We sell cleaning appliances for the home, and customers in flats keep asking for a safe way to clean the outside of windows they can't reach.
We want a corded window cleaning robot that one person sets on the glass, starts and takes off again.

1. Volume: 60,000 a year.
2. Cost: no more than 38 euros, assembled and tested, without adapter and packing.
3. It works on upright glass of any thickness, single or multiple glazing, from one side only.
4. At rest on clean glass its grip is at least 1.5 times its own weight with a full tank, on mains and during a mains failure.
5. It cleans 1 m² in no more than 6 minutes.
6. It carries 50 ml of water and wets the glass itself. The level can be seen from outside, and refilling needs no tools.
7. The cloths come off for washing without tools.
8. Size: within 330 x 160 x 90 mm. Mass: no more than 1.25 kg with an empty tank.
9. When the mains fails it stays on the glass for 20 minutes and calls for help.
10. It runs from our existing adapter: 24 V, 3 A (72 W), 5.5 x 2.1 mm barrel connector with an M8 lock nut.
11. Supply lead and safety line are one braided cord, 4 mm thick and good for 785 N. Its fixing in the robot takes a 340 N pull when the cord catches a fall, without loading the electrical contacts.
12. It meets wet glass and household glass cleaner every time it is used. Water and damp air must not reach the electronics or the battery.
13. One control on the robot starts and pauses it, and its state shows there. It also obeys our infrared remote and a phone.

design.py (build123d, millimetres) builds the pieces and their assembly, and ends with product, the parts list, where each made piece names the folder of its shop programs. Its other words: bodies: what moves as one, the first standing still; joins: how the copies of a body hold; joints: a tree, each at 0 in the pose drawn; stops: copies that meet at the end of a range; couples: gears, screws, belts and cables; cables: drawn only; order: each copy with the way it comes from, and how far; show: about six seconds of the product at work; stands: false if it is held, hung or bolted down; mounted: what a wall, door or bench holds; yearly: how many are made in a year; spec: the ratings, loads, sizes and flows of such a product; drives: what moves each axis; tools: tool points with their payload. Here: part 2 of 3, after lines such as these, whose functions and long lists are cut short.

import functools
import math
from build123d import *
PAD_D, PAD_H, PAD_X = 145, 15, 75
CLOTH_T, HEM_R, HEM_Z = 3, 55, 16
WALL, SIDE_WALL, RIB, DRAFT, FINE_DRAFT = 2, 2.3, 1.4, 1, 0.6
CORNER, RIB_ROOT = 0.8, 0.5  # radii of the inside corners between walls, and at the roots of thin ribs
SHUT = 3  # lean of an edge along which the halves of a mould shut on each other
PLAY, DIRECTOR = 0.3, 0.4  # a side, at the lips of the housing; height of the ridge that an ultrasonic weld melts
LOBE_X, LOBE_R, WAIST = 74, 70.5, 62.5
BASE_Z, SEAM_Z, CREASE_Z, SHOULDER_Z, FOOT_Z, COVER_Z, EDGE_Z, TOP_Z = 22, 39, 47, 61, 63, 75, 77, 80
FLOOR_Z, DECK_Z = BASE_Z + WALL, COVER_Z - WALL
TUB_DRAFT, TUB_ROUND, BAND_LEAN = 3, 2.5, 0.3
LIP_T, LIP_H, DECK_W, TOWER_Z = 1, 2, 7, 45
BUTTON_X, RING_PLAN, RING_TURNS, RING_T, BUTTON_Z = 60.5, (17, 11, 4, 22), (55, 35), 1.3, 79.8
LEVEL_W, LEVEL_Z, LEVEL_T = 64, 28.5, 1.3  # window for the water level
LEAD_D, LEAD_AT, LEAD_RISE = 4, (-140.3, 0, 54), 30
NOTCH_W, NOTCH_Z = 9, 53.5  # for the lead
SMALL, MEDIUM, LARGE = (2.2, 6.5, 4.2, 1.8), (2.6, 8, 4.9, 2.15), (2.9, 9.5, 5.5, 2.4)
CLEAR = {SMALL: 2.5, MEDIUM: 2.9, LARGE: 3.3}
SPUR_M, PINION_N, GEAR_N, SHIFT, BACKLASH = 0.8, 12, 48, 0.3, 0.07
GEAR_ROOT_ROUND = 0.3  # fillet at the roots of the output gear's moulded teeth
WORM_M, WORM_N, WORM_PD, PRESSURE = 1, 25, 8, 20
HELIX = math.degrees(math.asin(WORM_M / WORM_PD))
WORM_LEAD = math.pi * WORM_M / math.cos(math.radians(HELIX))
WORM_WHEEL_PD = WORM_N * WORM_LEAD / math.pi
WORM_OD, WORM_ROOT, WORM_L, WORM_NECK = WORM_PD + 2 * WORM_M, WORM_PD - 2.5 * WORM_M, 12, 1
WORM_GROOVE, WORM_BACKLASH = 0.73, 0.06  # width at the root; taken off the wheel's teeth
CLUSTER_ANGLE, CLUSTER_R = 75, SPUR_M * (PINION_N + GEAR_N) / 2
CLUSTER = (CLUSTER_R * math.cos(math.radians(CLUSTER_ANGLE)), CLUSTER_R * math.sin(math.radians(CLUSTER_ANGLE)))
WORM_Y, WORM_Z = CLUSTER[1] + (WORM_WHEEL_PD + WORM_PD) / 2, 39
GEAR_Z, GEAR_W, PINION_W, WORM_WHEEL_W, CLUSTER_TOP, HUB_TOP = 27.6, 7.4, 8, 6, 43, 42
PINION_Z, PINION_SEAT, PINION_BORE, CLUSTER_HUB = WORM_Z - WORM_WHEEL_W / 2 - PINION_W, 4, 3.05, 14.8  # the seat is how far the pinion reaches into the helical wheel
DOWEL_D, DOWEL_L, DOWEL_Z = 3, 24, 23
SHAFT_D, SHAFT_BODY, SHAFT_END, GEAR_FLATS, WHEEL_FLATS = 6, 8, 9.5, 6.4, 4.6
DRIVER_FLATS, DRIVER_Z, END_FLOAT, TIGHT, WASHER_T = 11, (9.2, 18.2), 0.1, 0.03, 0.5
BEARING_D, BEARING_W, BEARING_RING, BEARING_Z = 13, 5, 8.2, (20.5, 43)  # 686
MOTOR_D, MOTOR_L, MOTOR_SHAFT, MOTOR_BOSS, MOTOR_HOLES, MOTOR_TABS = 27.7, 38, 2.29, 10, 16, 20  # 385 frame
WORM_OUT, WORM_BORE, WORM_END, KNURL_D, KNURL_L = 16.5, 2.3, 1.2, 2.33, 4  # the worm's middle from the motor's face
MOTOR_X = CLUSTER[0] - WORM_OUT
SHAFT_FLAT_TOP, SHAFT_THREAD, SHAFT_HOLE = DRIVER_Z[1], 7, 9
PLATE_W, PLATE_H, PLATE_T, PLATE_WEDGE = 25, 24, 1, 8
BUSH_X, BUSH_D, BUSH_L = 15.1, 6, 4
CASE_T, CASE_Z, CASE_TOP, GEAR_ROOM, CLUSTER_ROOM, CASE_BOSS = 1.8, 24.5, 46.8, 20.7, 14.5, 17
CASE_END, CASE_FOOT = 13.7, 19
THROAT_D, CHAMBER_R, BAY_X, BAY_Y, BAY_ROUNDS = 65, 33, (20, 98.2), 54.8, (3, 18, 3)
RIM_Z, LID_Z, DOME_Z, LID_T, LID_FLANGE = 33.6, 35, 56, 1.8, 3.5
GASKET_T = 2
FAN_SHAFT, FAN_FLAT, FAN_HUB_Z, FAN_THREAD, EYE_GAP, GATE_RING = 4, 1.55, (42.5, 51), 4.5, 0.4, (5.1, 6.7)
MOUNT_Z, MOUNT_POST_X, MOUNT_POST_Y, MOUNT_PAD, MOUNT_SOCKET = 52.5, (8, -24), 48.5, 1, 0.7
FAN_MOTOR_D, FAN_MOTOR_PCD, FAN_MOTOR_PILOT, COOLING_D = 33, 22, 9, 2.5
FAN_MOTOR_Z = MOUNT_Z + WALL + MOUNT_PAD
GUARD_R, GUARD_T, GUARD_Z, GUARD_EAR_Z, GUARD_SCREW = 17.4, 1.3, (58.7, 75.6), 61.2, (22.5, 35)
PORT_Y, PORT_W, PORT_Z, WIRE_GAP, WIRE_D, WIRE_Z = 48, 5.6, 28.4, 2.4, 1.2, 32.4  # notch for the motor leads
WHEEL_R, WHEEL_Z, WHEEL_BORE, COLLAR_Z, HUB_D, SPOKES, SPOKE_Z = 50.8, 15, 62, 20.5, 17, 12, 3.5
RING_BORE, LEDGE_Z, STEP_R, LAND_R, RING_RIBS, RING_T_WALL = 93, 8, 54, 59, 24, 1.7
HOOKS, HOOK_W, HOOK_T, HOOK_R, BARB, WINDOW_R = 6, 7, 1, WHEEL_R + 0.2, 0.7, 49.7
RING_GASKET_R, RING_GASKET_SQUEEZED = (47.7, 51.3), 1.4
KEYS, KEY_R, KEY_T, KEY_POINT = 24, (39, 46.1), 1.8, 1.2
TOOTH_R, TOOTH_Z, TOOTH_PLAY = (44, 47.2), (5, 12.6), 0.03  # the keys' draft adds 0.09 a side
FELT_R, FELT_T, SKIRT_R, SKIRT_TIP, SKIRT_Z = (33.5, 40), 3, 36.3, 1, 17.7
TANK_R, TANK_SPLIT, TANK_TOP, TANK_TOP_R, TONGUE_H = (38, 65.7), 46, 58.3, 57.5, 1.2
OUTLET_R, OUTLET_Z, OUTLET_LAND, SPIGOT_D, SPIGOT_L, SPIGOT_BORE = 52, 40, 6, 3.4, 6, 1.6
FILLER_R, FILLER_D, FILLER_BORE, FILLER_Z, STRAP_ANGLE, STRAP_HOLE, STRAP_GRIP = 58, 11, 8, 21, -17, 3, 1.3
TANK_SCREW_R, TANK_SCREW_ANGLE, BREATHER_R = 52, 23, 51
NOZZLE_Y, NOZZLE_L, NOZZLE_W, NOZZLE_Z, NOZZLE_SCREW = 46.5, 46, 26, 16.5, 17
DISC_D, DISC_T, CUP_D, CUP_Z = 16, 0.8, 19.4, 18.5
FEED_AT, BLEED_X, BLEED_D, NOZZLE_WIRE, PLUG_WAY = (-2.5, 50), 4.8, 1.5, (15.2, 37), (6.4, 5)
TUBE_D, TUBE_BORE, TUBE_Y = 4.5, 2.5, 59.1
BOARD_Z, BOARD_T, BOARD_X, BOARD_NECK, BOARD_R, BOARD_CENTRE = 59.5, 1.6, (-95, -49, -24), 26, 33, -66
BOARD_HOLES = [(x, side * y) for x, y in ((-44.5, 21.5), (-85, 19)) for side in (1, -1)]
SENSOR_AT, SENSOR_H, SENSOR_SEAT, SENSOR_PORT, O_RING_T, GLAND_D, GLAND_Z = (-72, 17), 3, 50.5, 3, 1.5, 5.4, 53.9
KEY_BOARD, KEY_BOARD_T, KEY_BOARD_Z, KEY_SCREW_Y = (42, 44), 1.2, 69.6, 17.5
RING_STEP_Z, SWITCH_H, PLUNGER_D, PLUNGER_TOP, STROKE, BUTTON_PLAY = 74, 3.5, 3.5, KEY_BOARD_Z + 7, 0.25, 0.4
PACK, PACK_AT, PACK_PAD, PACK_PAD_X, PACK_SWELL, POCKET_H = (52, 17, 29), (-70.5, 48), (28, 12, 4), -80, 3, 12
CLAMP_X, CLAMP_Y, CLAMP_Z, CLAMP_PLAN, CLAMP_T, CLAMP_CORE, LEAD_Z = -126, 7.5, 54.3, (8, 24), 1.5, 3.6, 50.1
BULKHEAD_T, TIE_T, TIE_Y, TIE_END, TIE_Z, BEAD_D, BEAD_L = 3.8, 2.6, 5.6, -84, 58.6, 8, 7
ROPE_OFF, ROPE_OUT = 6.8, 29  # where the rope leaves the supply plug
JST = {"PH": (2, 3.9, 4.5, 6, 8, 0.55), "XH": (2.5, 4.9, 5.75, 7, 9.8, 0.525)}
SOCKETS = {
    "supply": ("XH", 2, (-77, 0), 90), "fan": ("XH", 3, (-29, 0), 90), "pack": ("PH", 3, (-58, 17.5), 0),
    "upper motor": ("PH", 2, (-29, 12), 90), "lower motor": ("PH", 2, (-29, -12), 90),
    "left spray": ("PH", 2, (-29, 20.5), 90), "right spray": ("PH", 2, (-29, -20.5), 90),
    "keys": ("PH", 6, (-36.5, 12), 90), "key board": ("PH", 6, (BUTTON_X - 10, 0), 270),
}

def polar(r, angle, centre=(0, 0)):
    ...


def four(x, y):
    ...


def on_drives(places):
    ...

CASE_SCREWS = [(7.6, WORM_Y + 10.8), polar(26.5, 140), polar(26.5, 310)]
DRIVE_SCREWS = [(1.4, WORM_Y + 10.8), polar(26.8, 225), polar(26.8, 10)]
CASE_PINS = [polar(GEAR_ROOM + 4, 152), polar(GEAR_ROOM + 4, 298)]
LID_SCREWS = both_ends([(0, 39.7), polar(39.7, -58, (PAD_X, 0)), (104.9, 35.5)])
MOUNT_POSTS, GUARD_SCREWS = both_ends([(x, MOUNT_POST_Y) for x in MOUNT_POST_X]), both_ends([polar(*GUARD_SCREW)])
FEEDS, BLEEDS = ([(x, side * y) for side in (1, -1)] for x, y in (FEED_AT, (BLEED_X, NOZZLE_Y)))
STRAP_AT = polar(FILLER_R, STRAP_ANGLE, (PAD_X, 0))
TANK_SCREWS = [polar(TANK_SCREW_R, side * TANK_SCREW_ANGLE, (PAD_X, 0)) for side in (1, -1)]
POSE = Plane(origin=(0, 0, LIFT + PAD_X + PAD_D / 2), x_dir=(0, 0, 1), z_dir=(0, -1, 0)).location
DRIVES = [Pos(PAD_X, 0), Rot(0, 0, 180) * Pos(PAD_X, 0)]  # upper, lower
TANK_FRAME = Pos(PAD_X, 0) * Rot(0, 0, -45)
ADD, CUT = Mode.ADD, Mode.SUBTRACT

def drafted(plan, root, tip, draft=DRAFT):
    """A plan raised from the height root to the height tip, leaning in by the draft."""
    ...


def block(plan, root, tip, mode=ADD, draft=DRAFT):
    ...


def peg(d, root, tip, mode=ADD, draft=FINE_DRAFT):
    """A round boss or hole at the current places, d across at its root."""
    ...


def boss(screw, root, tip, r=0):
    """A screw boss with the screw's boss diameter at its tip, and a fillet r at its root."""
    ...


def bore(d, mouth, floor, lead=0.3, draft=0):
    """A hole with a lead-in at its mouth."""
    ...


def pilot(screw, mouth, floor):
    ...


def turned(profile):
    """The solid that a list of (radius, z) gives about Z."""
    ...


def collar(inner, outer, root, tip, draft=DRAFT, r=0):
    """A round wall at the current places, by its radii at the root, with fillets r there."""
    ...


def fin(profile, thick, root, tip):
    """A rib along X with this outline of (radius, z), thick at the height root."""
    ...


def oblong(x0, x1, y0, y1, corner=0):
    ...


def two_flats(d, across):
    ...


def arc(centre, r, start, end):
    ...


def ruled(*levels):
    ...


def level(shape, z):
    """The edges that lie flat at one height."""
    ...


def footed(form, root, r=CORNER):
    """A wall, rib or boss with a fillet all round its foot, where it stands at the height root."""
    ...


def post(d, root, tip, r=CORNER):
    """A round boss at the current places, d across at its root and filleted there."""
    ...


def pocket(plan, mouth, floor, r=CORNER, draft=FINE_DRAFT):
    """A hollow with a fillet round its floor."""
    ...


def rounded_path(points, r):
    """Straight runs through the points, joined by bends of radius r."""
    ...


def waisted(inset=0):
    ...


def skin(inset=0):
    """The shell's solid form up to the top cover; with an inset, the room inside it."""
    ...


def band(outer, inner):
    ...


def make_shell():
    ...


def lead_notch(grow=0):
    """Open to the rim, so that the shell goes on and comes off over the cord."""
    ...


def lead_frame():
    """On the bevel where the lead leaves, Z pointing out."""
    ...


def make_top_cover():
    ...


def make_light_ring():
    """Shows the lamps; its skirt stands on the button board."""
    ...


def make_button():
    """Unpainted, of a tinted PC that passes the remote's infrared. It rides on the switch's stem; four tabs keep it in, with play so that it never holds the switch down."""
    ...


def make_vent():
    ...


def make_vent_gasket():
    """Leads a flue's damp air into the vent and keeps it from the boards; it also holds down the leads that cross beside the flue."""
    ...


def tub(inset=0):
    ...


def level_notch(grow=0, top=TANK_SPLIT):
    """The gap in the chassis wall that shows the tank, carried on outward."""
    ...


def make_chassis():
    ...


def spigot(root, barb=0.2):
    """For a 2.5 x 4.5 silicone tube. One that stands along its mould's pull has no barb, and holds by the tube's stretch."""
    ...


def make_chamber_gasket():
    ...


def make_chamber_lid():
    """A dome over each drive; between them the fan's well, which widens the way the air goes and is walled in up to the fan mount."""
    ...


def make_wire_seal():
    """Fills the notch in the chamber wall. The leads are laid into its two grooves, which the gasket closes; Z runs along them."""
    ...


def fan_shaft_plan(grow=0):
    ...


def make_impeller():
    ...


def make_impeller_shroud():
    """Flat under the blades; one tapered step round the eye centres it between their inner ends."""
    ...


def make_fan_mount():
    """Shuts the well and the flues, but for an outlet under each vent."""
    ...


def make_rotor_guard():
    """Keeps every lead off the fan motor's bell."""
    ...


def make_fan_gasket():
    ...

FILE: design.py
def make_fan_stator():
    """Frame 2717, outer rotor: base, bearing tube and wound stack, from the mounting face."""
    with BuildPart() as stator:
        add(turned([(FAN_SHAFT / 2 + 0.1, -3), (FAN_MOTOR_PILOT / 2, -3), (FAN_MOTOR_PILOT / 2, 0), (FAN_MOTOR_D / 2, 0), (FAN_MOTOR_D / 2, 3.5), (5, 3.5), (5, 6), (13.5, 6),
                    (13.5, 14), (5, 14), (5, 15.9), (FAN_SHAFT / 2 + 0.1, 15.9)]))
        block(oblong(-22.5, -15, -4.5, 4.5, 1), 1.5, 3, draft=0)
        with PolarLocations(FAN_MOTOR_PCD / 2, 3):
            peg(2.5, 0, 3.5, CUT, 0)
        with PolarLocations(FAN_MOTOR_PCD / 2, 3, 60):
            peg(5, 0, 3.5, CUT, 0)
    return stator.part


def make_fan_rotor():
    nose, top = (z - FAN_MOTOR_Z for z in FAN_HUB_Z)
    with BuildPart() as rotor:
        add(turned([(0, top), (3.5, top), (3.5, top + 1.2), (FAN_SHAFT / 2, top + 1.2), (FAN_SHAFT / 2, 16), (13.8, 16), (13.8, 4.5), (FAN_MOTOR_D / 2 - 0.5, 4.5), (FAN_MOTOR_D / 2 - 0.5, 16),
                    (FAN_MOTOR_D / 2 - 1.5, 17), (4, 17), (4, 18), (0, 18)]))
        with PolarLocations(9, 6):
            peg(5, 15.9, 17, CUT, 0)
        block(fan_shaft_plan(), nose + 0.4, top, draft=0)
        peg(3, nose - FAN_THREAD, nose + 0.4, draft=0)  # M3
    return rotor.part


# ================================================================ wheel drive
def teeth(module, count, shift, first, backlash=BACKLASH, pitch_r=None, root_round=0):
    """Plan of an involute gear with a tooth at the angle first, and fillets root_round between flanks and root circle."""
    pitch_r, alpha = pitch_r or module * count / 2, math.radians(PRESSURE)
    base, tip, root = pitch_r * math.cos(alpha), pitch_r + module * (1 + shift), pitch_r - module * (1.25 - shift)

    def half_tooth(r):
        roll = math.acos(min(base / r, 1))
        thick = math.pi * pitch_r / count + 2 * shift * module * math.tan(alpha) - backlash
        return math.degrees(thick / (2 * pitch_r) + math.tan(alpha) - alpha - math.tan(roll) + roll)

    start, foot, edges = max(base, root), half_tooth(root), []
    if root_round:
        start = math.hypot(base, math.sqrt((root + root_round) ** 2 - base**2) - root_round)
        foot = half_tooth(root + root_round) + math.degrees(root_round / base)
    radii = [start + (tip - start) * f for f in (0, 0.15, 0.4, 0.7, 1)]
    for at in (first + 360 * k / count for k in range(count)):
        for side in (-1, 1):
            edges.append(Edge.make_spline([Vector(polar(r, at + side * half_tooth(r))) for r in radii]))
            if root_round:
                edges.append(Edge.make_tangent_arc(polar(root, at + side * foot), polar(1, at + side * (foot - 90)), polar(start, at + side * half_tooth(start))))
            elif root < base:
                edges.append(Edge.make_line(*(polar(r, at + side * half_tooth(r)) for r in (root, base))))
        edges.append(arc((0, 0), tip, at - half_tooth(tip), at + half_tooth(tip)))
        edges.append(arc((0, 0), root, at + foot, at + 360 / count - foot))
    return Face(Wire(edges))


def make_output_gear():
    middle, top, rim = GEAR_Z + GEAR_W / 2, GEAR_Z + GEAR_W, SPUR_M * (GEAR_N / 2 - 4.2)
    hub = SHAFT_BODY / 2 + 2
    with BuildPart() as gear:
        block(teeth(SPUR_M, GEAR_N, -SHIFT, CLUSTER_ANGLE + 180 / GEAR_N, root_round=GEAR_ROOT_ROUND), GEAR_Z, top, draft=0)
        with BuildSketch() as pockets:
            Circle(rim)
            Circle(hub, mode=CUT)
            for angle in (0, 60, 120):
                Rectangle(2 * rim + 2, RIB, angle, mode=CUT)
        block(pockets.sketch, GEAR_Z, middle - 1.1, CUT)
        block(pockets.sketch, top, middle + 1.1, CUT)
        peg(2 * hub, top, HUB_TOP)
        block(two_flats(BEARING_RING + 0.2, 3).rotate(Axis.Z, 90), HUB_TOP, BEARING_Z[1] - END_FLOAT, draft=0)  # two lugs stop on the bearing's inner ring alone
        block(two_flats(SHAFT_BODY - 0.04, GEAR_FLATS - 0.04), GEAR_Z, BEARING_Z[1], CUT, 0)
        chamfer([e for e in level(gear, GEAR_Z) if math.hypot(*tuple(e @ 0.5)[:2]) < hub - 1], 0.4)
    return gear.part


def pinion_plan(inset=0):
    return teeth(SPUR_M, PINION_N, SHIFT - inset / SPUR_M, CLUSTER_ANGLE + 180, BACKLASH + inset)


def make_cluster_pinion():
    """Hardened sintered steel, oiled; it runs on the dowel. Both ends are alike, and lead into the output gear or the helical wheel."""
    top, root = PINION_Z + PINION_W + PINION_SEAT, SPUR_M * (PINION_N / 2 - 1.25 + SHIFT)
    with BuildPart() as pinion:
        block(pinion_plan(), PINION_Z, top, draft=0)
        for end, inward in ((PINION_Z, 1), (top, -1)):
            add(turned([(root + 0.4, end), (root + 3, end), (root + 3, end + 0.7 * inward)]), mode=CUT)
            add(turned([(0, end), (PINION_BORE / 2 + 0.3, end), (PINION_BORE / 2, end + 0.3 * inward), (0, end + 0.3 * inward)]), mode=CUT)
        peg(PINION_BORE, PINION_Z, top, CUT, 0)
    return pinion.part


def make_cluster_gear(blank=False):
    """Right-hand helical wheel. It is pressed onto the pinion, whose teeth are its spline, down to the socket's floor; as a blank, its rim is still plain."""
    low, high = WORM_Z - WORM_WHEEL_W / 2, WORM_Z + WORM_WHEEL_W / 2
    twist = math.degrees(WORM_WHEEL_W * math.tan(math.radians(HELIX)) / WORM_WHEEL_PD)
    with BuildPart() as gear:
        if blank:
            peg(WORM_WHEEL_PD + 2 * WORM_M + 0.13, low, high, draft=0.6)
        else:
            add(ruled(*((teeth(WORM_M, WORM_N, 0, 90 + turn, WORM_BACKLASH, WORM_WHEEL_PD / 2), z) for turn, z in ((-twist, low), (twist, high)))))
        rim, hub = WORM_WHEEL_PD / 2 - 3.3 * WORM_M, CLUSTER_HUB / 2
        add(turned([(hub, high), (rim, high), (rim - 0.1, low + 2.4), (hub + 0.1, low + 2.4)]), mode=CUT)
        peg(6, high, CLUSTER_TOP, draft=0)
        block(pinion_plan(TIGHT), low, low + PINION_SEAT, CUT, 0)
        bore(DOWEL_D + 0.3, low + PINION_SEAT, CLUSTER_TOP)
    return gear.part


def make_worm():
    """One start, right hand, along Z from its middle."""
    half, tan = WORM_L / 2, math.tan(math.radians(PRESSURE))
    with BuildPart() as worm:
        add(turned([(0, -half - WORM_NECK), (WORM_ROOT / 2 - 0.1, -half - WORM_NECK), (WORM_ROOT / 2 - 0.1, -half), (WORM_OD / 2 - WORM_END, -half), (WORM_OD / 2, WORM_END - half),
                    (WORM_OD / 2, half - WORM_END), (WORM_OD / 2 - WORM_END, half), (WORM_ROOT / 2 - 0.1, half), (WORM_ROOT / 2 - 0.1, half + WORM_NECK), (0, half + WORM_NECK)]))
        root, out = WORM_ROOT / 2, WORM_OD / 2 + 0.2
        with BuildPart(mode=Mode.PRIVATE) as groove:
            with BuildSketch(Plane.XZ):
                Polygon((root, -WORM_GROOVE / 2), (out, -WORM_GROOVE / 2 - (out - root) * tan), (out, WORM_GROOVE / 2 + (out - root) * tan), (root, WORM_GROOVE / 2), align=None)
            sweep(path=Edge.make_helix(WORM_LEAD, WORM_LEAD, root), is_frenet=True)
        for turn in range(-3, 3):
            with Locations((0, 0, turn * WORM_LEAD)):
                add(groove.part, mode=CUT)
        bore(WORM_BORE, half + WORM_NECK, -half - WORM_NECK, 0.3)
    return worm.part


def make_worm_bush():
    with BuildPart() as bush:
        r, hole = BUSH_D / 2, MOTOR_SHAFT / 2 + 0.02
        add(turned([(hole, 0), (r, 0), (r, BUSH_L), (hole, BUSH_L)]))
    return bush.part


def make_output_shaft():
    low, high, top = BEARING_Z[0] + BEARING_W, BEARING_Z[1], BEARING_Z[1] + BEARING_W
    r, body = SHAFT_D / 2, SHAFT_BODY / 2
    with BuildPart() as shaft:
        add(turned([(0, SHAFT_END), (r - 0.4, SHAFT_END), (r, SHAFT_END + 0.4), (r, low), (body, low), (body, high - 0.3), (body - 0.3, high), (r, high),
                    (r, top - 0.4), (r - 0.4, top), (0, top)]))
        for side in (1, -1):
            block(oblong(-5, 5, side * WHEEL_FLATS / 2, side * 5), SHAFT_END, SHAFT_FLAT_TOP, CUT, 0)
            block(oblong(-5, 5, side * GEAR_FLATS / 2, side * 5), GEAR_Z, high, CUT, 0)
        add(turned([(0, SHAFT_END), (1.5, SHAFT_END), (1.5, SHAFT_END + SHAFT_THREAD), (1.25, SHAFT_END + SHAFT_THREAD), (1.25, SHAFT_END + SHAFT_HOLE),
                    (0, SHAFT_END + SHAFT_HOLE + 0.75)]), mode=CUT)  # M3
    return shaft.part


def make_motor_plate():
    """Takes the front boss and the two M2.5 holes of a 385 motor."""
    with BuildPart() as plate:
        with BuildSketch():
            RectangleRounded(PLATE_W, PLATE_H, 1)
            Circle(MOTOR_BOSS / 2 + 0.05, mode=CUT)
            with Locations((MOTOR_HOLES / 2, 0), (-MOTOR_HOLES / 2, 0)):
                Circle(1.35, mode=CUT)
        extrude(amount=PLATE_T)
    return plate.part


def case_plan(grow=0):
    """The room of the gears and the worm."""
    front = MOTOR_X + PLATE_T
    with BuildSketch() as plan:
        Circle(GEAR_ROOM + grow)
        with Locations(CLUSTER):
            Circle(CLUSTER_ROOM + grow)
        add(oblong(front - 0.2 - grow / 2, CASE_END + grow, WORM_Y - 11 - grow, WORM_Y + WORM_OD / 2 + 0.7 + grow))
        add(oblong(front - 0.2 - grow / 2, front + 3.4 + grow, WORM_Y - 11 - grow, WORM_Y + 11 + grow))
        fillet([v for v in plan.vertices() if v.X > front + 1], 1.5 * CORNER + grow / 2)
    return plan.sketch


def case_half(up):
    """What the two halves share: gear room, pocket of the motor plate, cradle of the motor and seat of the bush. up is 1 for the cover."""
    far, hood = (CASE_TOP, WORM_Z + PLATE_H / 2 + 0.1 + CASE_T) if up > 0 else (CASE_Z, CASE_Z)
    front, wide = MOTOR_X + PLATE_T, PLATE_W / 2 + 0.25
    with BuildPart() as half:
        block(case_plan(CASE_T), WORM_Z, far, draft=FINE_DRAFT)
        block(oblong(MOTOR_X - 2.4, front + 2, WORM_Y - wide - 1.7, WORM_Y + wide + 1.7, 0.8), WORM_Z, hood, draft=FINE_DRAFT)
        with BuildPart(mode=Mode.PRIVATE) as seat:
            with Locations((CASE_END + 0.5, WORM_Y, WORM_Z)):
                Cylinder(BUSH_D / 2 + CASE_T, BUSH_L + 2.6, rotation=(0, 90, 0), align=(Align.CENTER, Align.CENTER, Align.MIN))
            split(bisect_by=Plane.XY.offset(WORM_Z), keep=Keep.TOP if up > 0 else Keep.BOTTOM)
        add(seat.part)
        pocket(case_plan(), WORM_Z, far - up * CASE_T)
        with BuildPart(mode=Mode.PRIVATE) as slot:  # a wedge, so that the two halves pinch the plate's corners when they are screwed shut
            block(oblong(MOTOR_X - 2, front + 0.1, WORM_Y - wide, WORM_Y + wide), WORM_Z, WORM_Z + up * (PLATE_H / 2 + 0.3), draft=0.5)
            x, z = polar(1, -up * PLATE_WEDGE)
            split(bisect_by=Plane(origin=(MOTOR_X + TIGHT, 0, WORM_Z + up * PLATE_H / 2), z_dir=(x, 0, z)))
        add(slot.part, mode=CUT)
        block(oblong(MOTOR_X - 3, MOTOR_X + 0.05, WORM_Y - 6, WORM_Y + 6), WORM_Z, hood + up, CUT, 0)
        with Locations(Plane.YZ.location * Pos(WORM_Y, WORM_Z)):
            peg(MOTOR_D + 0.2, MOTOR_X - 3, MOTOR_X + 0.05, CUT, 0)
            peg(BUSH_D, BUSH_X - 0.4, BUSH_X + BUSH_L + 0.1, CUT, 0)
            peg(MOTOR_SHAFT + 0.9, CASE_END - 1, BUSH_X, CUT, 0)
    return half.part


def ears(places, inward=3):
    """Lugs that reach out from the case's wall to screws."""
    with BuildSketch() as plan:
        for x, y in places:
            toward = -90 if y > WORM_Y else math.degrees(math.atan2(-y, -x))
            SlotCenterPoint(polar(inward / 2, toward, (x, y)), (x, y), 6.8)
        add(case_plan(CASE_T / 2), mode=CUT)
    return plan.sketch


def make_gear_case():
    floor, seat, thrust = CASE_Z + CASE_T, BEARING_Z[0], PINION_Z - 0.2
    with BuildPart() as case:
        add(case_half(-1))
        block(ears(CASE_SCREWS + DRIVE_SCREWS + CASE_PINS), WORM_Z, WORM_Z - WALL, draft=0)
        with Locations(CASE_SCREWS[0]):  # ties the boss beside the worm to the wall
            block(oblong(-2, 2, -4, -1.5), WORM_Z - WALL, WORM_Z - 8, draft=FINE_DRAFT)
        with Locations(*CASE_SCREWS):
            boss(MEDIUM, WORM_Z - WALL, WORM_Z - 8)
            pilot(MEDIUM, WORM_Z, WORM_Z - 6.8)
        with Locations(*DRIVE_SCREWS):
            peg(CLEAR[MEDIUM], WORM_Z - WALL, WORM_Z, CUT, 0)
        with Locations(*CASE_PINS):
            add(turned([(0, WORM_Z), (0.75, WORM_Z), (0.75, WORM_Z + 1.2), (0.45, WORM_Z + 1.5), (0, WORM_Z + 1.5)]))
        add(footed(turned([(0, CASE_FOOT), (CASE_BOSS / 2 - 0.6, CASE_FOOT), (CASE_BOSS / 2 - 0.06, CASE_FOOT + 0.6), (CASE_BOSS / 2, CASE_Z), (0, CASE_Z)]), CASE_Z, RIB_ROOT))
        bore(BEARING_D - 0.04, floor, seat, 0.5)
        peg(BEARING_D - 2.5, CASE_FOOT, seat, CUT, 0)
        with Locations(CLUSTER):
            peg(6.4, CASE_Z, DOWEL_Z - 1.5)
            post(6.4, floor, thrust, RIB_ROOT)
            bore(DOWEL_D - 0.03, thrust, DOWEL_Z)
    return case.part


def make_gear_cover():
    seat = BEARING_Z[1] + BEARING_W + END_FLOAT
    with BuildPart() as cover:
        add(case_half(1))
        block(ears(CASE_SCREWS + CASE_PINS), WORM_Z, WORM_Z + WALL, draft=0)
        with Locations(*CASE_SCREWS):
            peg(CLEAR[MEDIUM], WORM_Z, WORM_Z + WALL, CUT, 0)
        with Locations(*CASE_PINS):
            peg(1.6, WORM_Z, WORM_Z + WALL, CUT, 0)
        post(CASE_BOSS, CASE_TOP - CASE_T, BEARING_Z[1])
        post(CASE_BOSS, CASE_TOP, seat + 2.3)
        bore(BEARING_D - 0.04, BEARING_Z[1], seat, 0.5)
        peg(BEARING_D - 2.5, seat, seat + 0.7, CUT, 0)
        with Locations(CLUSTER):
            post(6.4, CASE_TOP - CASE_T, CLUSTER_TOP + 0.2, RIB_ROOT)
            post(6.4, CASE_TOP, DOWEL_Z + DOWEL_L + 1.7, RIB_ROOT)
            bore(DOWEL_D + 0.04, CLUSTER_TOP + 0.2, DOWEL_Z + DOWEL_L + 0.2)
    return cover.part


def make_walking_motor():
    """385 frame; the shaft points along Z from the front face."""
    r, hole = MOTOR_D / 2, MOTOR_SHAFT / 2 + 0.03
    with BuildPart() as motor:
        add(turned([(hole, 2.5), (MOTOR_BOSS / 2 - 0.4, 2.5), (MOTOR_BOSS / 2, 2.1), (MOTOR_BOSS / 2, 0), (r - 0.8, 0), (r, -0.8), (r, -MOTOR_L), (5, -MOTOR_L), (5, -MOTOR_L - 2.5),
                    (hole, -MOTOR_L - 2.5), (hole, 3.1 - MOTOR_L), (11, 3.1 - MOTOR_L), (11, -5), (hole, -5)]))
        with Locations((MOTOR_HOLES / 2, 0), (-MOTOR_HOLES / 2, 0)):
            peg(2.5, 0, -4, CUT, 0)
        with Locations((MOTOR_TABS / 2, 0), (-MOTOR_TABS / 2, 0)):
            block(oblong(-1.4, 1.4, -0.25, 0.25), -MOTOR_L, -MOTOR_L - 3.5, draft=0)
    return motor.part


def make_walking_rotor():
    """The worm slides over the journal, and is pressed over a short knurl against a collar while an anvil backs the shaft's bare rear end."""
    r, tip, tail, stop = MOTOR_SHAFT / 2, BUSH_X + BUSH_L - 0.3 - MOTOR_X, -MOTOR_L - 3, WORM_OUT - WORM_L / 2 - WORM_NECK
    with BuildPart() as rotor:
        add(turned([(0, tail), (r, tail), (r, 3.2 - MOTOR_L), (4, 3.2 - MOTOR_L), (4, 9 - MOTOR_L), (9, 9 - MOTOR_L), (9, -7), (3, -7), (3, -5.1), (r, -5.1),
                    (r, stop - 2), (2, stop - 2), (2, stop), (r, stop), (r, tip - 0.3), (r - 0.3, tip), (0, tip)]))
        peg(KNURL_D, stop, stop + KNURL_L, draft=0)
    return rotor.part


# ================================================================ wheel, ring and cloth
def make_wheel_driver():
    """Pressed onto the shaft's flats; it takes the torque there in steel, and gives it to the wheel on a hexagon."""
    low, high = DRIVER_Z
    with BuildPart() as driver:
        with BuildSketch(Plane.XY.offset(low)):
            RegularPolygon(DRIVER_FLATS / 2, 6, major_radius=False)
            add(two_flats(SHAFT_D - TIGHT, WHEEL_FLATS - TIGHT), mode=CUT)
        extrude(amount=high - low)
        block(two_flats(SHAFT_D + 0.2, WHEEL_FLATS + 0.2), high - 0.3, high, CUT, -45)
    return driver.part


def gable(ridge, eaves, base, half):
    """A roof along X, by its three heights and its half width."""
    with BuildPart() as roof:
        with BuildSketch(Plane.YZ):
            Polygon((0, ridge), (half, eaves), (half, base), (-half, base), (-half, eaves), align=None)
        extrude(amount=WHEEL_R, both=True)
    return roof.part


def make_wheel():
    """Its rim presses the ring's gasket until the shoulders of the spokes land on the ledge. Pointed keys drive the ring; the socket narrows to grip the hexagon."""
    under, rim, foot, floor = WHEEL_Z - WALL, WHEEL_R - 2, LEDGE_Z + RING_GASKET_SQUEEZED, DRIVER_Z[0] - WALL
    with BuildPart() as wheel:
        add(turned([(WHEEL_BORE / 2, WHEEL_Z), (WHEEL_BORE / 2, under), (rim - 0.1, under), (rim, foot), (WHEEL_R - 0.5, foot), (WHEEL_R - 0.1, foot + 0.6), (WHEEL_R, WHEEL_Z)]))
        collar(WHEEL_BORE / 2, WHEEL_BORE / 2 + 1.7, WHEEL_Z, COLLAR_Z)
        fillet([e for z in (under, WHEEL_Z) for e in level(wheel, z) if WHEEL_BORE / 2 + 1 < e.radius < WHEEL_R - 1], CORNER)
        with BuildSketch() as star:
            Circle(HUB_D / 2)
            with PolarLocations(0, SPOKES):
                add(oblong(0, KEY_R[0] + 1, -KEY_T / 2, KEY_T / 2))
            fillet([v for v in star.vertices() if math.hypot(v.X, v.Y) < HUB_D], CORNER)
        block(star.sketch, WHEEL_Z, SPOKE_Z, draft=FINE_DRAFT)
        peg(HUB_D - 3.2, SPOKE_Z, floor, CUT, 1.5)
        with PolarLocations(0, SPOKES):
            block(oblong(KEY_R[1] - 1, RING_BORE / 2 + 0.8, -KEY_T / 2, KEY_T / 2), WHEEL_Z, LEDGE_Z, draft=FINE_DRAFT)
        with BuildPart(mode=Mode.PRIVATE) as key:
            block(oblong(*KEY_R, -KEY_T / 2, KEY_T / 2), WHEEL_Z, SPOKE_Z, draft=FINE_DRAFT)
            add(gable(SPOKE_Z, SPOKE_Z + KEY_POINT, WHEEL_Z, KEY_T / 2), mode=Mode.INTERSECT)
        with PolarLocations(0, KEYS):
            add(key.part)
        fillet(ShapeList(level(wheel, under)).filter_by(GeomType.LINE), RIB_ROOT)
        with BuildSketch() as socket:
            RegularPolygon(DRIVER_FLATS / 2 - TIGHT, 6, major_radius=False)
        block(socket.sketch, DRIVER_Z[0], WHEEL_Z, CUT, -0.5)
        block(socket.sketch, WHEEL_Z - 0.9, WHEEL_Z, CUT, -30)
        peg(3.4, floor, DRIVER_Z[0], CUT, 0)
    return wheel.part


def make_ring_gasket():
    """Seals wheel to ring, and covers the windows under the hooks."""
    with BuildPart() as gasket:
        with BuildSketch():
            Circle(RING_GASKET_R[1])
            Circle(RING_GASKET_R[0], mode=CUT)
        extrude(amount=GASKET_T)
    return gasket.part


def make_wheel_seal():
    with BuildPart() as seal:
        with BuildSketch():
            Circle(FELT_R[1])
            Circle(FELT_R[0], mode=CUT)
        extrude(amount=FELT_T)
    return seal.part


def hook_window(top):
    """The way through the ledge to a barb; it tapers with the hook's sides."""
    return drafted(oblong(WINDOW_R, HOOK_R + BARB, -HOOK_W / 2, HOOK_W / 2), LEDGE_Z - RING_T_WALL, top, SHUT)[0]


def make_cleaning_ring():
    """A flat land backs the cloth, to wipe and to seal. Six hooks snap over the wheel's rim and let go on 45 degree ramps.

    Six pointed teeth each fill a gap between the wheel's keys, so the ring turns itself into drive however it is pushed on.
    """
    t, top, round_r, middle = RING_T_WALL, PAD_H - CLOTH_T, PAD_H / 2 - CLOTH_T, PAD_H / 2
    centre, catch = (PAD_D / 2 - middle, middle), WHEEL_Z + WHEEL_R - HOOK_R
    crest, tip = catch + BARB, catch + 2.5
    with BuildPart() as ring:
        with BuildSketch(Plane.XZ):
            with BuildLine():
                Polyline(polar(round_r - t, 0, centre), (centre[0] + round_r - t + 0.05, middle + 2.4), (centre[0] + round_r - 0.7, middle + 2.4), polar(round_r, 0, centre))
                CenterArc(centre, round_r, 0, -90)
                CenterArc(centre, round_r - t, 0, -90)
                Polyline((centre[0], CLOTH_T + t), (LAND_R + 0.5, CLOTH_T + t), (STEP_R, LEDGE_Z), (RING_BORE / 2, LEDGE_Z), (RING_BORE / 2, LEDGE_Z - t), (STEP_R - 0.5, LEDGE_Z - t),
                         (LAND_R, CLOTH_T), (centre[0], CLOTH_T))
            make_face()
        revolve(axis=Axis.Z)
        slope = [(STEP_R, LEDGE_Z - t / 2), (LAND_R, CLOTH_T + t / 2)]
        under_hem = fin([*slope, *(polar(round_r - t / 2, turn, centre) for turn in (-90, -45, 0, 40)), (centre[0], top), (HEM_R + 1, top)], 1.3, CLOTH_T, top)
        under_ledge = fin([(RING_BORE / 2 + 1, LEDGE_Z - t / 2), *slope, (LAND_R, SPOKE_Z), (RING_BORE / 2 + 1.1, SPOKE_Z)], 1.3, LEDGE_Z, SPOKE_Z)
        with PolarLocations(0, RING_RIBS, 180 / RING_RIBS):
            add([under_hem, under_ledge])
        with BuildPart(mode=Mode.PRIVATE) as tooth:
            flank = [(x, x * math.tan(math.pi / KEYS) - KEY_T / 2 - TOOTH_PLAY) for x in TOOTH_R]
            with BuildSketch() as plan:
                Polygon(*((x, -y) for x, y in flank), *flank[::-1], align=None)
            for end in TOOTH_Z:
                block(plan.sketch, middle, end, draft=FINE_DRAFT)
            add(gable(TOOTH_Z[1], middle - 0.3, 0, flank[1][1] + 0.1), mode=Mode.INTERSECT)
        with PolarLocations(0, HOOKS, 180 / KEYS):
            add(tooth.part)
        with BuildPart(mode=Mode.PRIVATE) as hook:
            with BuildSketch(Plane.XZ):
                Polygon((HOOK_R + 0.08, LEDGE_Z - t), (HOOK_R + HOOK_T + 0.2, LEDGE_Z - t), (HOOK_R + HOOK_T, tip), (HOOK_R + 0.3, tip), (HOOK_R - BARB, crest + 0.2),
                        (HOOK_R - BARB, crest), (HOOK_R, catch), align=None)
            extrude(amount=HOOK_W / 2, both=True)
            block(oblong(HOOK_R - 2, HOOK_R + 3, -HOOK_W / 2, HOOK_W / 2), LEDGE_Z - t, tip, Mode.INTERSECT, SHUT)
        with PolarLocations(0, HOOKS):
            add(hook_window(LEDGE_Z), mode=CUT)
            add(hook.part)
    return ring.part


def pad_form(inset=0, top=HEM_Z):
    """The pad's solid form, drawn in at the top by the elastic hem."""
    round_r, centre = PAD_H / 2 - inset, (PAD_D / 2 - PAD_H / 2, PAD_H / 2)
    with BuildPart() as form:
        with BuildSketch(Plane.XZ):
            with BuildLine():
                CenterArc(centre, round_r, -90, 180)
                Polyline((centre[0], PAD_H - inset), (HEM_R + CLOTH_T - inset, PAD_H - inset), (HEM_R + CLOTH_T - inset, top), (0, top), (0, inset), (centre[0], inset))
            make_face()
        revolve(axis=Axis.Z)
    return form.part


def make_cloth():
    with BuildPart() as cloth:
        add(pad_form())
        add(pad_form(CLOTH_T, HEM_Z + 1), mode=CUT)
    return cloth.part


# ================================================================ tank and spray
def sector(inset=0):
    """The tank's plan: a quarter ring about the upper wheel's axis, between X and Y."""
    with BuildSketch() as plan:
        Circle(TANK_R[1] - inset)
        Circle(TANK_R[0] + inset, mode=CUT)
        with Locations((inset, inset)):
            Rectangle(100, 100, align=Align.MIN, mode=Mode.INTERSECT)
        fillet(plan.vertices(), 3.2 - inset)
    return plan.sketch


def tank_outlets():
    """One on each end wall, Z pointing out."""
    return [Plane(origin=(0.5, OUTLET_R, OUTLET_Z), z_dir=(-1, 0, 0)).location, Plane(origin=(OUTLET_R, 0.5, OUTLET_Z), z_dir=(0, -1, 0)).location]

def level_pane():
    """Stands on a shelf before the tank's wall and fills the gap in the chassis. The wall behind it leans in, so that the mould's blade draws."""
    r, foot = TANK_R[1], LEVEL_Z + 0.2
    with BuildPart() as pane:
        add(tub())
        pocket(waisted(LEVEL_T), SEAM_Z, foot + LEVEL_T, RIB_ROOT, TUB_DRAFT)
        split(bisect_by=Plane.XY.offset(SEAM_Z - 0.2), keep=Keep.BOTTOM)
        with Locations((PAD_X, 0)):
            add(turned([(0, foot), (r + 0.25, foot), (r + 0.05, TANK_SPLIT), (0, TANK_SPLIT)]))
            peg(2 * r - 1.4, BASE_Z, TANK_SPLIT, CUT, 0)
        add(level_notch(-0.2), mode=Mode.INTERSECT)
    return pane.part


def outlet_steps(out):
    """The tapered room over each outlet, from the end wall outward."""
    spans = (-out, WALL / 3), (OUTLET_R - OUTLET_LAND / 2, OUTLET_R + OUTLET_LAND / 2)
    return [drafted(oblong(*xs, *ys), OUTLET_Z, TANK_SPLIT, -SHUT)[0] for xs, ys in (spans, spans[::-1])]


def outlet_lands():
    """A land over each outlet leans the other way, so that the mould parts along the barb."""
    with BuildPart() as lands:
        for plane in (Plane.XZ.offset(-OUTLET_R), Plane.YZ.offset(OUTLET_R)):
            with BuildSketch(plane):
                Polygon((-0.25, OUTLET_Z), (0.6, OUTLET_Z), (0.6, TANK_SPLIT), (-0.05, TANK_SPLIT), align=None)
            extrude(amount=OUTLET_LAND, both=True)
        add(Compound(outlet_steps(WALL)), mode=Mode.INTERSECT)
    return lands.part


def make_tank():
    floor, pane = FLOOR_Z + WALL, level_pane()
    with BuildPart() as tank:
        block(sector(), TANK_SPLIT, FLOOR_Z, draft=FINE_DRAFT)
        pocket(sector(WALL), TANK_SPLIT, floor)
        block(band(sector(WALL / 2 + 0.1).face(), sector(WALL).face()), TANK_SPLIT, TANK_SPLIT + TONGUE_H, draft=0)  # tongue, and on it the ridge that melts into the lid
        block(band(sector(WALL / 2 + 0.2).face(), sector(WALL - 0.1).face()), TANK_SPLIT + TONGUE_H, TANK_SPLIT + TONGUE_H + DIRECTOR, draft=38)
        with Locations(TANK_FRAME.inverse()):
            add(pane)
        with Locations(polar(FILLER_R, 45)):
            peg(FILLER_D, FLOOR_Z, FILLER_Z)
            bore(FILLER_BORE, FILLER_Z, floor, 0.4, FINE_DRAFT)
        with Locations(*(polar(TANK_SCREW_R, 45 + side * TANK_SCREW_ANGLE) for side in (1, -1))):
            boss(MEDIUM, floor, FLOOR_Z + 8.2, RIB_ROOT)
            pilot(MEDIUM, FLOOR_Z, FLOOR_Z + 6.8)
        add(outlet_lands())
        with Locations(*tank_outlets()):
            add(spigot(0))
            peg(SPIGOT_BORE, SPIGOT_L, -WALL - 0.5, CUT)
    return tank.part


def tank_roof(inset=0):
    with BuildPart() as form:
        block(sector(inset), TANK_SPLIT, TANK_TOP - inset, draft=FINE_DRAFT)
        add(turned([(0, TANK_SPLIT), (TANK_R[1] + 1 - 1.2 * inset, TANK_SPLIT), (TANK_TOP_R - 0.55 * inset, TANK_TOP - inset), (0, TANK_TOP - inset)]), mode=Mode.INTERSECT)
        if inset:
            fillet(level(form, TANK_TOP - inset), CORNER)
    return form.part


def make_tank_lid():
    with BuildPart() as lid:
        add(tank_roof())
        add(tank_roof(WALL), mode=CUT)
        block(sector(WALL / 2 - 0.05), TANK_SPLIT, TANK_SPLIT + TONGUE_H, CUT, 0)
        with Locations(polar(BREATHER_R, 45)):  # lets air in as the water goes
            peg(2.5, TANK_TOP - WALL, TANK_TOP, CUT, 0)
    return lid.part


def make_breather():
    with BuildPart() as patch:
        peg(8, 0, 0.3, draft=0)
    return patch.part


def make_fill_plug():
    """Reached behind the upper cleaning ring, clear of the wheel. Its bead springs out inside the tank, and a strap buttons it to the chassis. Z from the filler's mouth."""
    r, head, stem, stud = FILLER_BORE / 2, FILLER_D / 2 + 0.6, STRAP_HOLE / 2, (STRAP_AT[0] - PAD_X - FILLER_R, STRAP_AT[1])
    with BuildPart() as plug:
        with BuildSketch() as strap:
            SlotCenterPoint((stud[0] / 2, stud[1] / 2), stud, 3)
            with Locations(stud):
                Circle(stem + 1.5)
            Circle(r, mode=CUT)
        block(strap.sketch, -1, 0, draft=0)
        add(turned([(0, 7.2), (r - 0.5, 7.2), (r + 0.7, 5.9), (r + 0.7, 5.5), (r + 0.3, 5.1), (r + 0.3, 0.6), (r, 0), (head, 0), (head, -1.6), (r - 1.4, -1.6),
                    (r - 1.6, 5.4), (0, 5.4)]))
        block(oblong(-2.5, 2.5, r + 1, r + 8, 2), -1.6, 0, draft=0)
        with Locations(stud):
            add(turned([(0, 0), (stem, 0), (stem, STRAP_GRIP), (stem + 0.6, STRAP_GRIP), (stem + 0.6, STRAP_GRIP + 0.4), (stem - 0.4, STRAP_GRIP + 1.5), (0, STRAP_GRIP + 1.5)]))
    return plug.part


def make_spray_seal():
    """Holds the disc in a groove; Z from the disc's dry face."""
    r, lip = CUP_D / 2 - 0.2, DISC_D / 2 - 2
    with BuildPart() as seal:
        add(turned([(lip, -1.7), (r, -1.7), (r, DISC_T + 1.7), (lip, DISC_T + 1.7), (lip, DISC_T), (DISC_D / 2, DISC_T), (DISC_D / 2, 0), (lip, 0)]))
        block(oblong(lip - 1, r + 1, -1.5, 1.5), -1.7, DISC_T - 0.3, CUT, 0)  # way for the leads
    return seal.part


def make_spray_disc():
    """Piezo ring on a perforated plate."""
    with BuildPart() as disc:
        add(turned([(0, DISC_T), (DISC_D / 2, DISC_T), (DISC_D / 2, 0), (3.5, 0), (3.5, DISC_T - 0.2), (0, DISC_T - 0.2)]))
    return disc.part


def make_spray_retainer():
    floor = NOZZLE_Z + 1.5
    with BuildPart() as cap:
        with BuildSketch() as plan:
            SlotOverall(NOZZLE_L, NOZZLE_W)
        with BuildSketch() as room:
            SlotOverall(NOZZLE_L - 2.6, NOZZLE_W - 2.6)
        block(plan.sketch, BASE_Z, NOZZLE_Z)
        fillet(level(cap, NOZZLE_Z), 1)
        pocket(room.sketch, BASE_Z, floor, draft=DRAFT)
        add(turned([(0, NOZZLE_Z), (7.5, NOZZLE_Z), (6.2, NOZZLE_Z - 1.5), (0, NOZZLE_Z - 1.5)]))  # nozzle
        peg(CUP_D - 1, floor, CUP_Z, draft=0)
        add(turned([(0, NOZZLE_Z - 1.5), (5, NOZZLE_Z - 1.5), (4.5, CUP_Z), (0, CUP_Z)]), mode=CUT)
        with Locations((NOZZLE_SCREW, 0), (-NOZZLE_SCREW, 0)):
            peg(CLEAR[SMALL], NOZZLE_Z, floor, CUT, 0)
    return cap.part


def make_water_tube(side=1):
    """From the tank round the drive bay to a spray disc."""
    start = Vector(*polar(OUTLET_R, 45, (PAD_X, 0)), OUTLET_Z)
    heading = Vector(*polar(1, 135), 0)
    corner = start + heading * ((TUBE_Y - start.Y) / heading.Y)
    points = [start + heading * 0.3, corner, (26, TUBE_Y, OUTLET_Z), (7, TUBE_Y - 2.4, OUTLET_Z), (*FEED_AT, OUTLET_Z), (*FEED_AT, FLOOR_Z + 0.5)]
    path = rounded_path([(x, side * y, z) for x, y, z in map(tuple, points)], 7.5)
    with BuildPart() as tube:
        with BuildSketch(Plane(origin=path @ 0, z_dir=path % 0)):
            Circle(TUBE_D / 2)
            Circle(TUBE_BORE / 2, mode=CUT)
        sweep(path=path)
        grip, swell = SPIGOT_D / 2 - 0.05, (SPIGOT_D - TUBE_BORE) / 2 - 0.1
        with Locations(Plane(origin=path @ 0, z_dir=path % 0), Plane(origin=path @ 1, z_dir=-(path % 1))):  # stretched over the spigots
            add(turned([(0, 0), (TUBE_D / 2 + swell, 0), (TUBE_D / 2 + swell, SPIGOT_L), (TUBE_D / 2 - 0.1, SPIGOT_L + 1.2), (0, SPIGOT_L + 1.2)]))
            add(turned([(0, 0), (grip, 0), (grip, SPIGOT_L), (TUBE_BORE / 2 - 0.1, SPIGOT_L + 1.3), (0, SPIGOT_L + 1.3)]), mode=CUT)
    return tube.part


# ================================================================ boards, pack and tether
def make_main_board():
    tail, step, nose = BOARD_X
    with BuildPart() as board:
        with BuildSketch() as plan:
            with Locations((BOARD_CENTRE, 0)):
                Circle(BOARD_R)
            add(oblong(BOARD_CENTRE, step, -BOARD_R, BOARD_R))
            add(oblong(step, nose, -BOARD_NECK, BOARD_NECK))
            add(oblong(tail, nose, -BOARD_R - 1, BOARD_R + 1), mode=Mode.INTERSECT)
            fillet([v for v in plan.vertices() if v.X > step - 0.1], 2)
            with Locations(*BOARD_HOLES):
                Circle(CLEAR[MEDIUM] / 2, mode=CUT)
        extrude(amount=BOARD_T)
    return board.part


def make_button_board():
    with BuildPart() as board:
        with BuildSketch():
            RectangleRounded(*KEY_BOARD, 6)
            with Locations((0, KEY_SCREW_Y), (0, -KEY_SCREW_Y)):
                Circle(CLEAR[SMALL] / 2, mode=CUT)
        extrude(amount=KEY_BOARD_T)
    return board.part


def make_switch():
    """6 x 6 tactile switch."""
    with BuildPart() as switch:
        block(oblong(-3, 3, -3, 3), 0, SWITCH_H, draft=0)
        peg(PLUNGER_D + 1.1, 1.2 - STROKE, SWITCH_H - 0.6, CUT, 0)
        peg(PLUNGER_D + 0.1, SWITCH_H - 0.6, SWITCH_H, CUT, 0)
        with Locations(*four(3.7, 2.25)):
            block(oblong(-0.8, 0.8, -0.35, 0.35), 0, 0.4, draft=0)
    return switch.part


def make_switch_stem():
    with BuildPart() as stem:
        peg(PLUNGER_D + 1, 1.2, SWITCH_H - 0.6, draft=0)
        peg(PLUNGER_D, SWITCH_H - 0.6, PLUNGER_TOP - KEY_BOARD_Z, draft=0)
    return stem.part


def make_socket(series, ways):
    """Upright JST header with its keyway."""
    pitch, ends, deep, high, _, off = JST[series]
    half = (pitch * (ways - 1) + ends) / 2
    with BuildPart() as socket:
        block(oblong(-half, half, -off - deep / 2, -off + deep / 2), 0, high, draft=0)
        block(oblong(0.6 - half, half - 0.6, 0.6 - off - deep / 2, -off + deep / 2 - 0.6), 1.5, high, CUT, 0)
        block(oblong(-0.8, 0.8, -off, deep), 2.5, high, CUT, 0)
    return socket.part


def make_plug(series, ways):
    pitch, ends, deep, high, mated, off = JST[series]
    half = (pitch * (ways - 1) + ends) / 2
    with BuildPart() as plug:
        block(oblong(0.58 - half, half - 0.58, 0.58 - off - deep / 2, -off + deep / 2 - 0.58), 1.5, high, draft=0)
        block(oblong(-0.7, 0.7, -off, deep / 2 - off), 2.6, high, draft=0)
        block(oblong(-half, half, -off - deep / 2, -off + deep / 2), high, mated, draft=0)
    return plug.part


def make_pressure_sensor():
    """Its port points along Z."""
    with BuildPart() as sensor:
        block(oblong(-3.5, 3.5, -3.5, 3.5), 0, SENSOR_H, draft=0)
        peg(SENSOR_PORT, SENSOR_H, SENSOR_H + 5, draft=0)
        peg(1, SENSOR_H, SENSOR_H + 5, CUT, 0)
    return sensor.part


def sleeve(outer, inner, long):
    with BuildPart() as tube:
        add(turned([(inner / 2, 0), (outer / 2, 0), (outer / 2, long), (inner / 2, long)]))
    return tube.part


def make_pressure_seal():
    with BuildPart() as ring:
        Torus((SENSOR_PORT + O_RING_T) / 2, O_RING_T / 2)
    return ring.part


def make_pack():
    """Four pouch cells and their protection board in shrink sleeve."""
    with BuildPart() as pack:
        Box(*PACK, align=(Align.CENTER, Align.CENTER, Align.MIN))
        fillet(pack.edges(), 2)
    return pack.part


def make_pack_pad():
    with BuildPart() as pad:
        with BuildSketch():
            RectangleRounded(*PACK_PAD[:2], 2)
        extrude(amount=PACK_PAD[2])
    return pad.part


def make_tether_clamp():
    """Closes the bulkhead's slot, so that the cord can't lift out."""
    with BuildPart() as clamp:
        with BuildSketch():
            RectangleRounded(*CLAMP_PLAN, 2)
            with Locations((0, CLAMP_Y), (0, -CLAMP_Y)):
                Circle(CLEAR[LARGE] / 2, mode=CUT)
        extrude(amount=CLAMP_T)
    return clamp.part


def make_anchor_bead():
    """Moulded through the cord's braid, so that a fall doesn't load the cores."""
    return sleeve(BEAD_D, LEAD_D, BEAD_L)


def make_lead_grommet():
    """Moulded onto the cord. Its tail fills the shell's notch down to the chassis, and a flange lies behind the wall; Z from the bevel's outer face."""
    tip, hole, neck, top, step = -LOBE_X - LOBE_R, LEAD_D / 2, NOTCH_W / 2 - 0.3, NOTCH_Z + NOTCH_W / 2 + 0.7, SEAM_Z + LIP_H + 0.2
    with BuildPart() as room:
        add(lead_notch(0.05))
        add(skin(), mode=Mode.INTERSECT)
        add(skin(WALL))
    with BuildPart() as tail:
        with BuildSketch(Plane.XZ):
            Polygon((tip - 1, SEAM_Z), (tip + LIP_T + 0.2, SEAM_Z), (tip + LIP_T + 0.2, step), (tip + 2 * WALL, step), (tip + 2 * WALL + BAND_LEAN, CREASE_Z - 1), (tip + 11.6, top), (tip - 1, top), align=None)
        extrude(amount=NOTCH_W / 2 + WALL, both=True, taper=DRAFT)
        add(room.part, mode=Mode.INTERSECT)
    with BuildPart() as grommet:
        with Locations(lead_frame().inverse()):
            add(tail.part)
        add(turned([(0, -4.2), (neck, -4.2), (neck, 0.8), (hole + 1.3, 2.2), (hole + 0.9, 8), (0, 8)]))
        peg(LEAD_D, -6, 8, CUT, 0)
    return grommet.part


def make_supply_plug():
    """In-line 5.5 x 2.1 barrel plug with an M8 thread for the lock nut of the adapter's lead, moulded onto the tether; Z from the lead's end."""
    with BuildPart() as plug:
        add(turned([(0, 0), (2.8, 0), (3.4, 8), (5.5, 9), (7.5, 15), (7.5, 36), (6.5, 37), (4, 37), (4, 40), (2.75, 40), (2.75, 46), (1.05, 46), (1.05, 38), (0, 38)]))
        with Locations(*((0, 0, z) for z in (1, 3.4, 5.8))):  # ribs of the strain relief
            peg(7.8, 0, 1.3, draft=0)
        with Locations((0, -ROPE_OFF)):  # the rope leaves by a sleeve on the side
            add(turned([(0, 15), (1.5, 15), (3, 17), (3, ROPE_OUT), (0, ROPE_OUT)]))
    return plug.part


def make_carabiner():
    """Pear-shaped snap hook with an eye for the rope in its narrow end, which is at the origin."""
    small, large, apart, wire = 5, 10, 27, 4
    lean = math.degrees(math.asin((large - small) / apart))
    ends = [arc((0, 0), small, 90 + lean, 270 - lean), arc((apart, 0), large, -90 - lean, 90 + lean)]
    path = Wire([*ends, Edge.make_line(ends[0] @ 1, ends[1] @ 0), Edge.make_line(ends[1] @ 1, ends[0] @ 0)])
    with BuildPart() as hook:
        with BuildSketch(Plane(origin=path @ 0, z_dir=path % 0)):
            Circle(wire / 2)
        sweep(path=path)
        add(turned([(2.4, -1.5), (small - 0.5, -1.5), (small - 0.5, 1.5), (2.4, 1.5)]))
        with Locations(Plane(origin=ends[1] @ 1, z_dir=ends[0] @ 0 - ends[1] @ 1)):  # the gate, with its nose and its hinge
            for start, end in ((0.5, 3), (3.5, 20), (20.5, 24)):
                peg(wire + 0.8, start, end, draft=0)
    return hook.part


# ================================================================ standard parts
def make_screw(d, long, head, high, point=True):
    tip = [(0.1 * d, -long), (d / 2, 0.8 * d - long)] if point else [(0.38 * d, -long), (d / 2, 0.12 * d - long)]
    with BuildPart() as screw:
        add(turned([(0, -long), *tip, (d / 2, 0), (head / 2, 0), (head / 2, 0.5 * high), (0.32 * head, high), (0, high)]))
        with PolarLocations(0, 2, 0, 180):
            block(oblong(-0.27 * head, 0.27 * head, -0.06 * head, 0.06 * head), 0.4 * high, high, CUT, 0)
    return screw.part


def make_lock_nut():
    with BuildPart() as nut:
        with BuildSketch():
            RegularPolygon(2.75, 6, major_radius=False)
        extrude(amount=2.4)
        add(turned([(0, 2.4), (2.6, 2.4), (2.6, 3.5), (2.2, 4), (0, 4)]))
        peg(3, 0, 4, CUT, 0)
    return nut.part


def make_dowel():
    r = DOWEL_D / 2
    with BuildPart() as dowel:
        add(turned([(0, 0), (r - 0.3, 0), (r, 0.3), (r, DOWEL_L - 0.3), (r - 0.3, DOWEL_L), (0, DOWEL_L)]))
    return dowel.part


# ================================================================ places
def at(x=0, y=0, z=0):
    return POSE * Pos(x, y, z)


def spot(*point):
    return [round(v, 3) for v in at(*point).position]


def way(*direction):
    return [round(v, 4) for v in at(*direction).position - POSE.position]


FLIP = Rot(180, 0, 0)
UP, DOWN = way(0, 0, 1), way(0, 0, -1)
AXES = [POSE * drive for drive in DRIVES]
MOTORS = [axis * Plane(origin=(MOTOR_X, WORM_Y, WORM_Z), x_dir=(0, -1, 0), z_dir=(1, 0, 0)).location for axis in AXES]
PORTS = [axis * Plane(origin=(BAY_X[0] - PAD_X - 1.5, PORT_Y, (PORT_Z + RIM_Z) / 2), x_dir=(0, 1, 0), z_dir=(1, 0, 0)).location for axis in AXES]
NOZZLES = [POSE * Rot(0, 0, turn) * Pos(0, NOZZLE_Y) for turn in (0, 180)]
DISC_Z = (CUP_Z + BASE_Z - DISC_T) / 2
TANK = POSE * TANK_FRAME
BOARD_TOP = BOARD_Z + BOARD_T
PACK_PADS = [at(PACK_PAD_X, PACK_AT[1], FLOOR_Z + PACK[2]), at(PACK_AT[0], PACK_AT[1] + PACK[1] / 2, FLOOR_Z + 2 + PACK_PAD[1] / 2) * Rot(-90, 0, 0)]
PLUG_AT, HOOK_AT = (20, -89, 7.5), (-20, -104, 2.4)


def socket_place(name):
    _, _, place, turn = SOCKETS[name]
    return at(*place, KEY_BOARD_Z - KEY_BOARD_T) * FLIP * Rot(0, 0, turn) if name == "key board" else at(*place, BOARD_TOP) * Rot(0, 0, turn)


def sockets(series, ways):
    return [socket_place(name) for name, socket in SOCKETS.items() if socket[:2] == (series, ways)]


if __name__ == "__main__":
    small, medium, large = (make_screw(*size) for size in (SMALL, MEDIUM, LARGE))
    motor_screw, mount_screw, wheel_screw = make_screw(2.5, 4, 5, 2.1, False), make_screw(2.5, 6, 5, 2.1, False), make_screw(3, 8, 5.6, 2.4, False)
    inner_ring, outer_ring = sleeve(BEARING_RING, SHAFT_D, BEARING_W), sleeve(BEARING_D, BEARING_RING + 0.4, BEARING_W)
    vent, seal, case, cover, shaft, gear = make_vent(), make_wire_seal(), make_gear_case(), make_gear_cover(), make_output_shaft(), make_output_gear()
    cluster, worm, bush, plate, motor, rotor = make_cluster_gear(), make_worm(), make_worm_bush(), make_motor_plate(), make_walking_motor(), make_walking_rotor()
    wheel, felt, ring, cloth, dowel, pinion = make_wheel(), make_wheel_seal(), make_cleaning_ring(), make_cloth(), make_dowel(), make_cluster_pinion()
    spray_seal, disc, retainer, driver, ring_gasket = make_spray_seal(), make_spray_disc(), make_spray_retainer(), make_wheel_driver(), make_ring_gasket()
    vent_gasket, breather, pack_pad, washer = make_vent_gasket(), make_breather(), make_pack_pad(), sleeve(7, 3.2, WASHER_T)
    header, plug = ({kind[:2]: make(*kind[:2]) for kind in SOCKETS.values()} for make in (make_socket, make_plug))
    assembly = Compound(children=[
        POSE * make_chassis(),  # Chassis-1
        POSE * make_shell(),  # Shell-1
        POSE * make_top_cover(),  # Top cover-1
        at(BUTTON_X) * make_light_ring(),  # Light ring-1
        at(BUTTON_X) * make_button(),  # Button-1
        *[POSE * Rot(0, 0, turn) * vent for turn in (0, 180)],  # Vent insert
        POSE * lead_frame() * make_lead_grommet(),  # Lead grommet-1
        *[axis * case for axis in AXES],  # Gear case
        *[axis * cover for axis in AXES],  # Gear cover
        *[axis * shaft for axis in AXES],  # Output shaft
        *[axis * gear for axis in AXES],  # Output gear
        *[axis * Pos(0, 0, z) * inner_ring for axis in AXES for z in BEARING_Z],  # Bearing inner ring
        *[axis * Pos(0, 0, z) * outer_ring for axis in AXES for z in BEARING_Z],  # Bearing outer ring
        *[axis * Pos(*CLUSTER, DOWEL_Z) * dowel for axis in AXES],  # Dowel
        *[axis * Pos(CLUSTER) * pinion for axis in AXES],  # Cluster pinion
        *[axis * Pos(CLUSTER) * cluster for axis in AXES],  # Cluster gear
        *[place * motor for place in MOTORS],  # Walking motor
        *[place * rotor for place in MOTORS],  # Walking rotor
        *[place * plate for place in MOTORS],  # Motor plate
        *[place * Pos(side * MOTOR_HOLES / 2, 0, PLATE_T) * motor_screw for place in MOTORS for side in (1, -1)],  # Motor screw
        *[place * Pos(0, 0, WORM_OUT) * worm for place in MOTORS],  # Worm
        *[place * Pos(0, 0, BUSH_X + 0.05 - MOTOR_X) * bush for place in MOTORS],  # Worm bush
        *[at(x, y, WORM_Z + WALL) * medium for x, y in on_drives(CASE_SCREWS)],  # Case screw
        *[at(x, y, WORM_Z) * medium for x, y in on_drives(DRIVE_SCREWS)],  # Drive screw
        *[axis * driver for axis in AXES],  # Wheel driver
        *[axis * wheel for axis in AXES],  # Wheel
        *[axis * Pos(0, 0, DRIVER_Z[0] - WALL) * FLIP * washer for axis in AXES],  # Wheel washer
        *[axis * Pos(0, 0, DRIVER_Z[0] - WALL - WASHER_T) * FLIP * wheel_screw for axis in AXES],  # Wheel screw
        *[axis * Pos(0, 0, WHEEL_Z) * felt for axis in AXES],  # Wheel seal
        *[axis * ring for axis in AXES],  # Cleaning ring
        *[axis * Pos(0, 0, LEDGE_Z) * ring_gasket for axis in AXES],  # Ring gasket
        *[axis * cloth for axis in AXES],  # Cloth
        *[place * seal for place in PORTS],  # Wire seal
        at(z=LID_Z - GASKET_T) * make_chamber_gasket(),  # Chamber gasket-1
        POSE * make_chamber_lid(),  # Chamber lid-1
        *[at(x, y, LID_Z + WALL) * medium for x, y in LID_SCREWS],  # Lid screw
        POSE * make_fan_mount(),  # Fan mount-1
        at(z=MOUNT_Z + WALL) * make_fan_gasket(),  # Fan gasket-1
        at(z=FAN_MOTOR_Z) * make_fan_stator(),  # Fan motor-1
        at(z=FAN_MOTOR_Z) * make_fan_rotor(),  # Fan rotor-1
        POSE * make_impeller(),  # Impeller-1
        POSE * make_impeller_shroud(),  # Impeller shroud-1
        at(z=FAN_HUB_Z[0]) * FLIP * make_lock_nut(),  # Impeller nut-1
        *[at(*polar(FAN_MOTOR_PCD / 2, turn), MOUNT_Z) * FLIP * mount_screw for turn in (0, 120, 240)],  # Fan motor screw
        *[at(x, y, MOUNT_Z + WALL) * medium for x, y in MOUNT_POSTS],  # Fan screw
        POSE * make_rotor_guard(),  # Rotor guard-1
        *[at(x, y, GUARD_EAR_Z) * small for x, y in GUARD_SCREWS],  # Guard screw
        *[at(z=DOME_Z) * Rot(0, 0, turn) * vent_gasket for turn in (0, 180)],  # Vent gasket
        TANK * make_tank(),  # Tank-1
        TANK * make_tank_lid(),  # Tank lid-1
        *[at(*place) * breather for place in ((PAD_X + BREATHER_R, 0, TANK_TOP), *((x, y, FLOOR_Z) for x, y in BLEEDS))],  # Breather
        at(PAD_X + FILLER_R, 0, FILLER_Z) * make_fill_plug(),  # Fill plug-1
        *[at(x, y, BASE_Z) * FLIP * medium for x, y in TANK_SCREWS],  # Tank screw
        POSE * make_water_tube(1),  # Left water tube-1
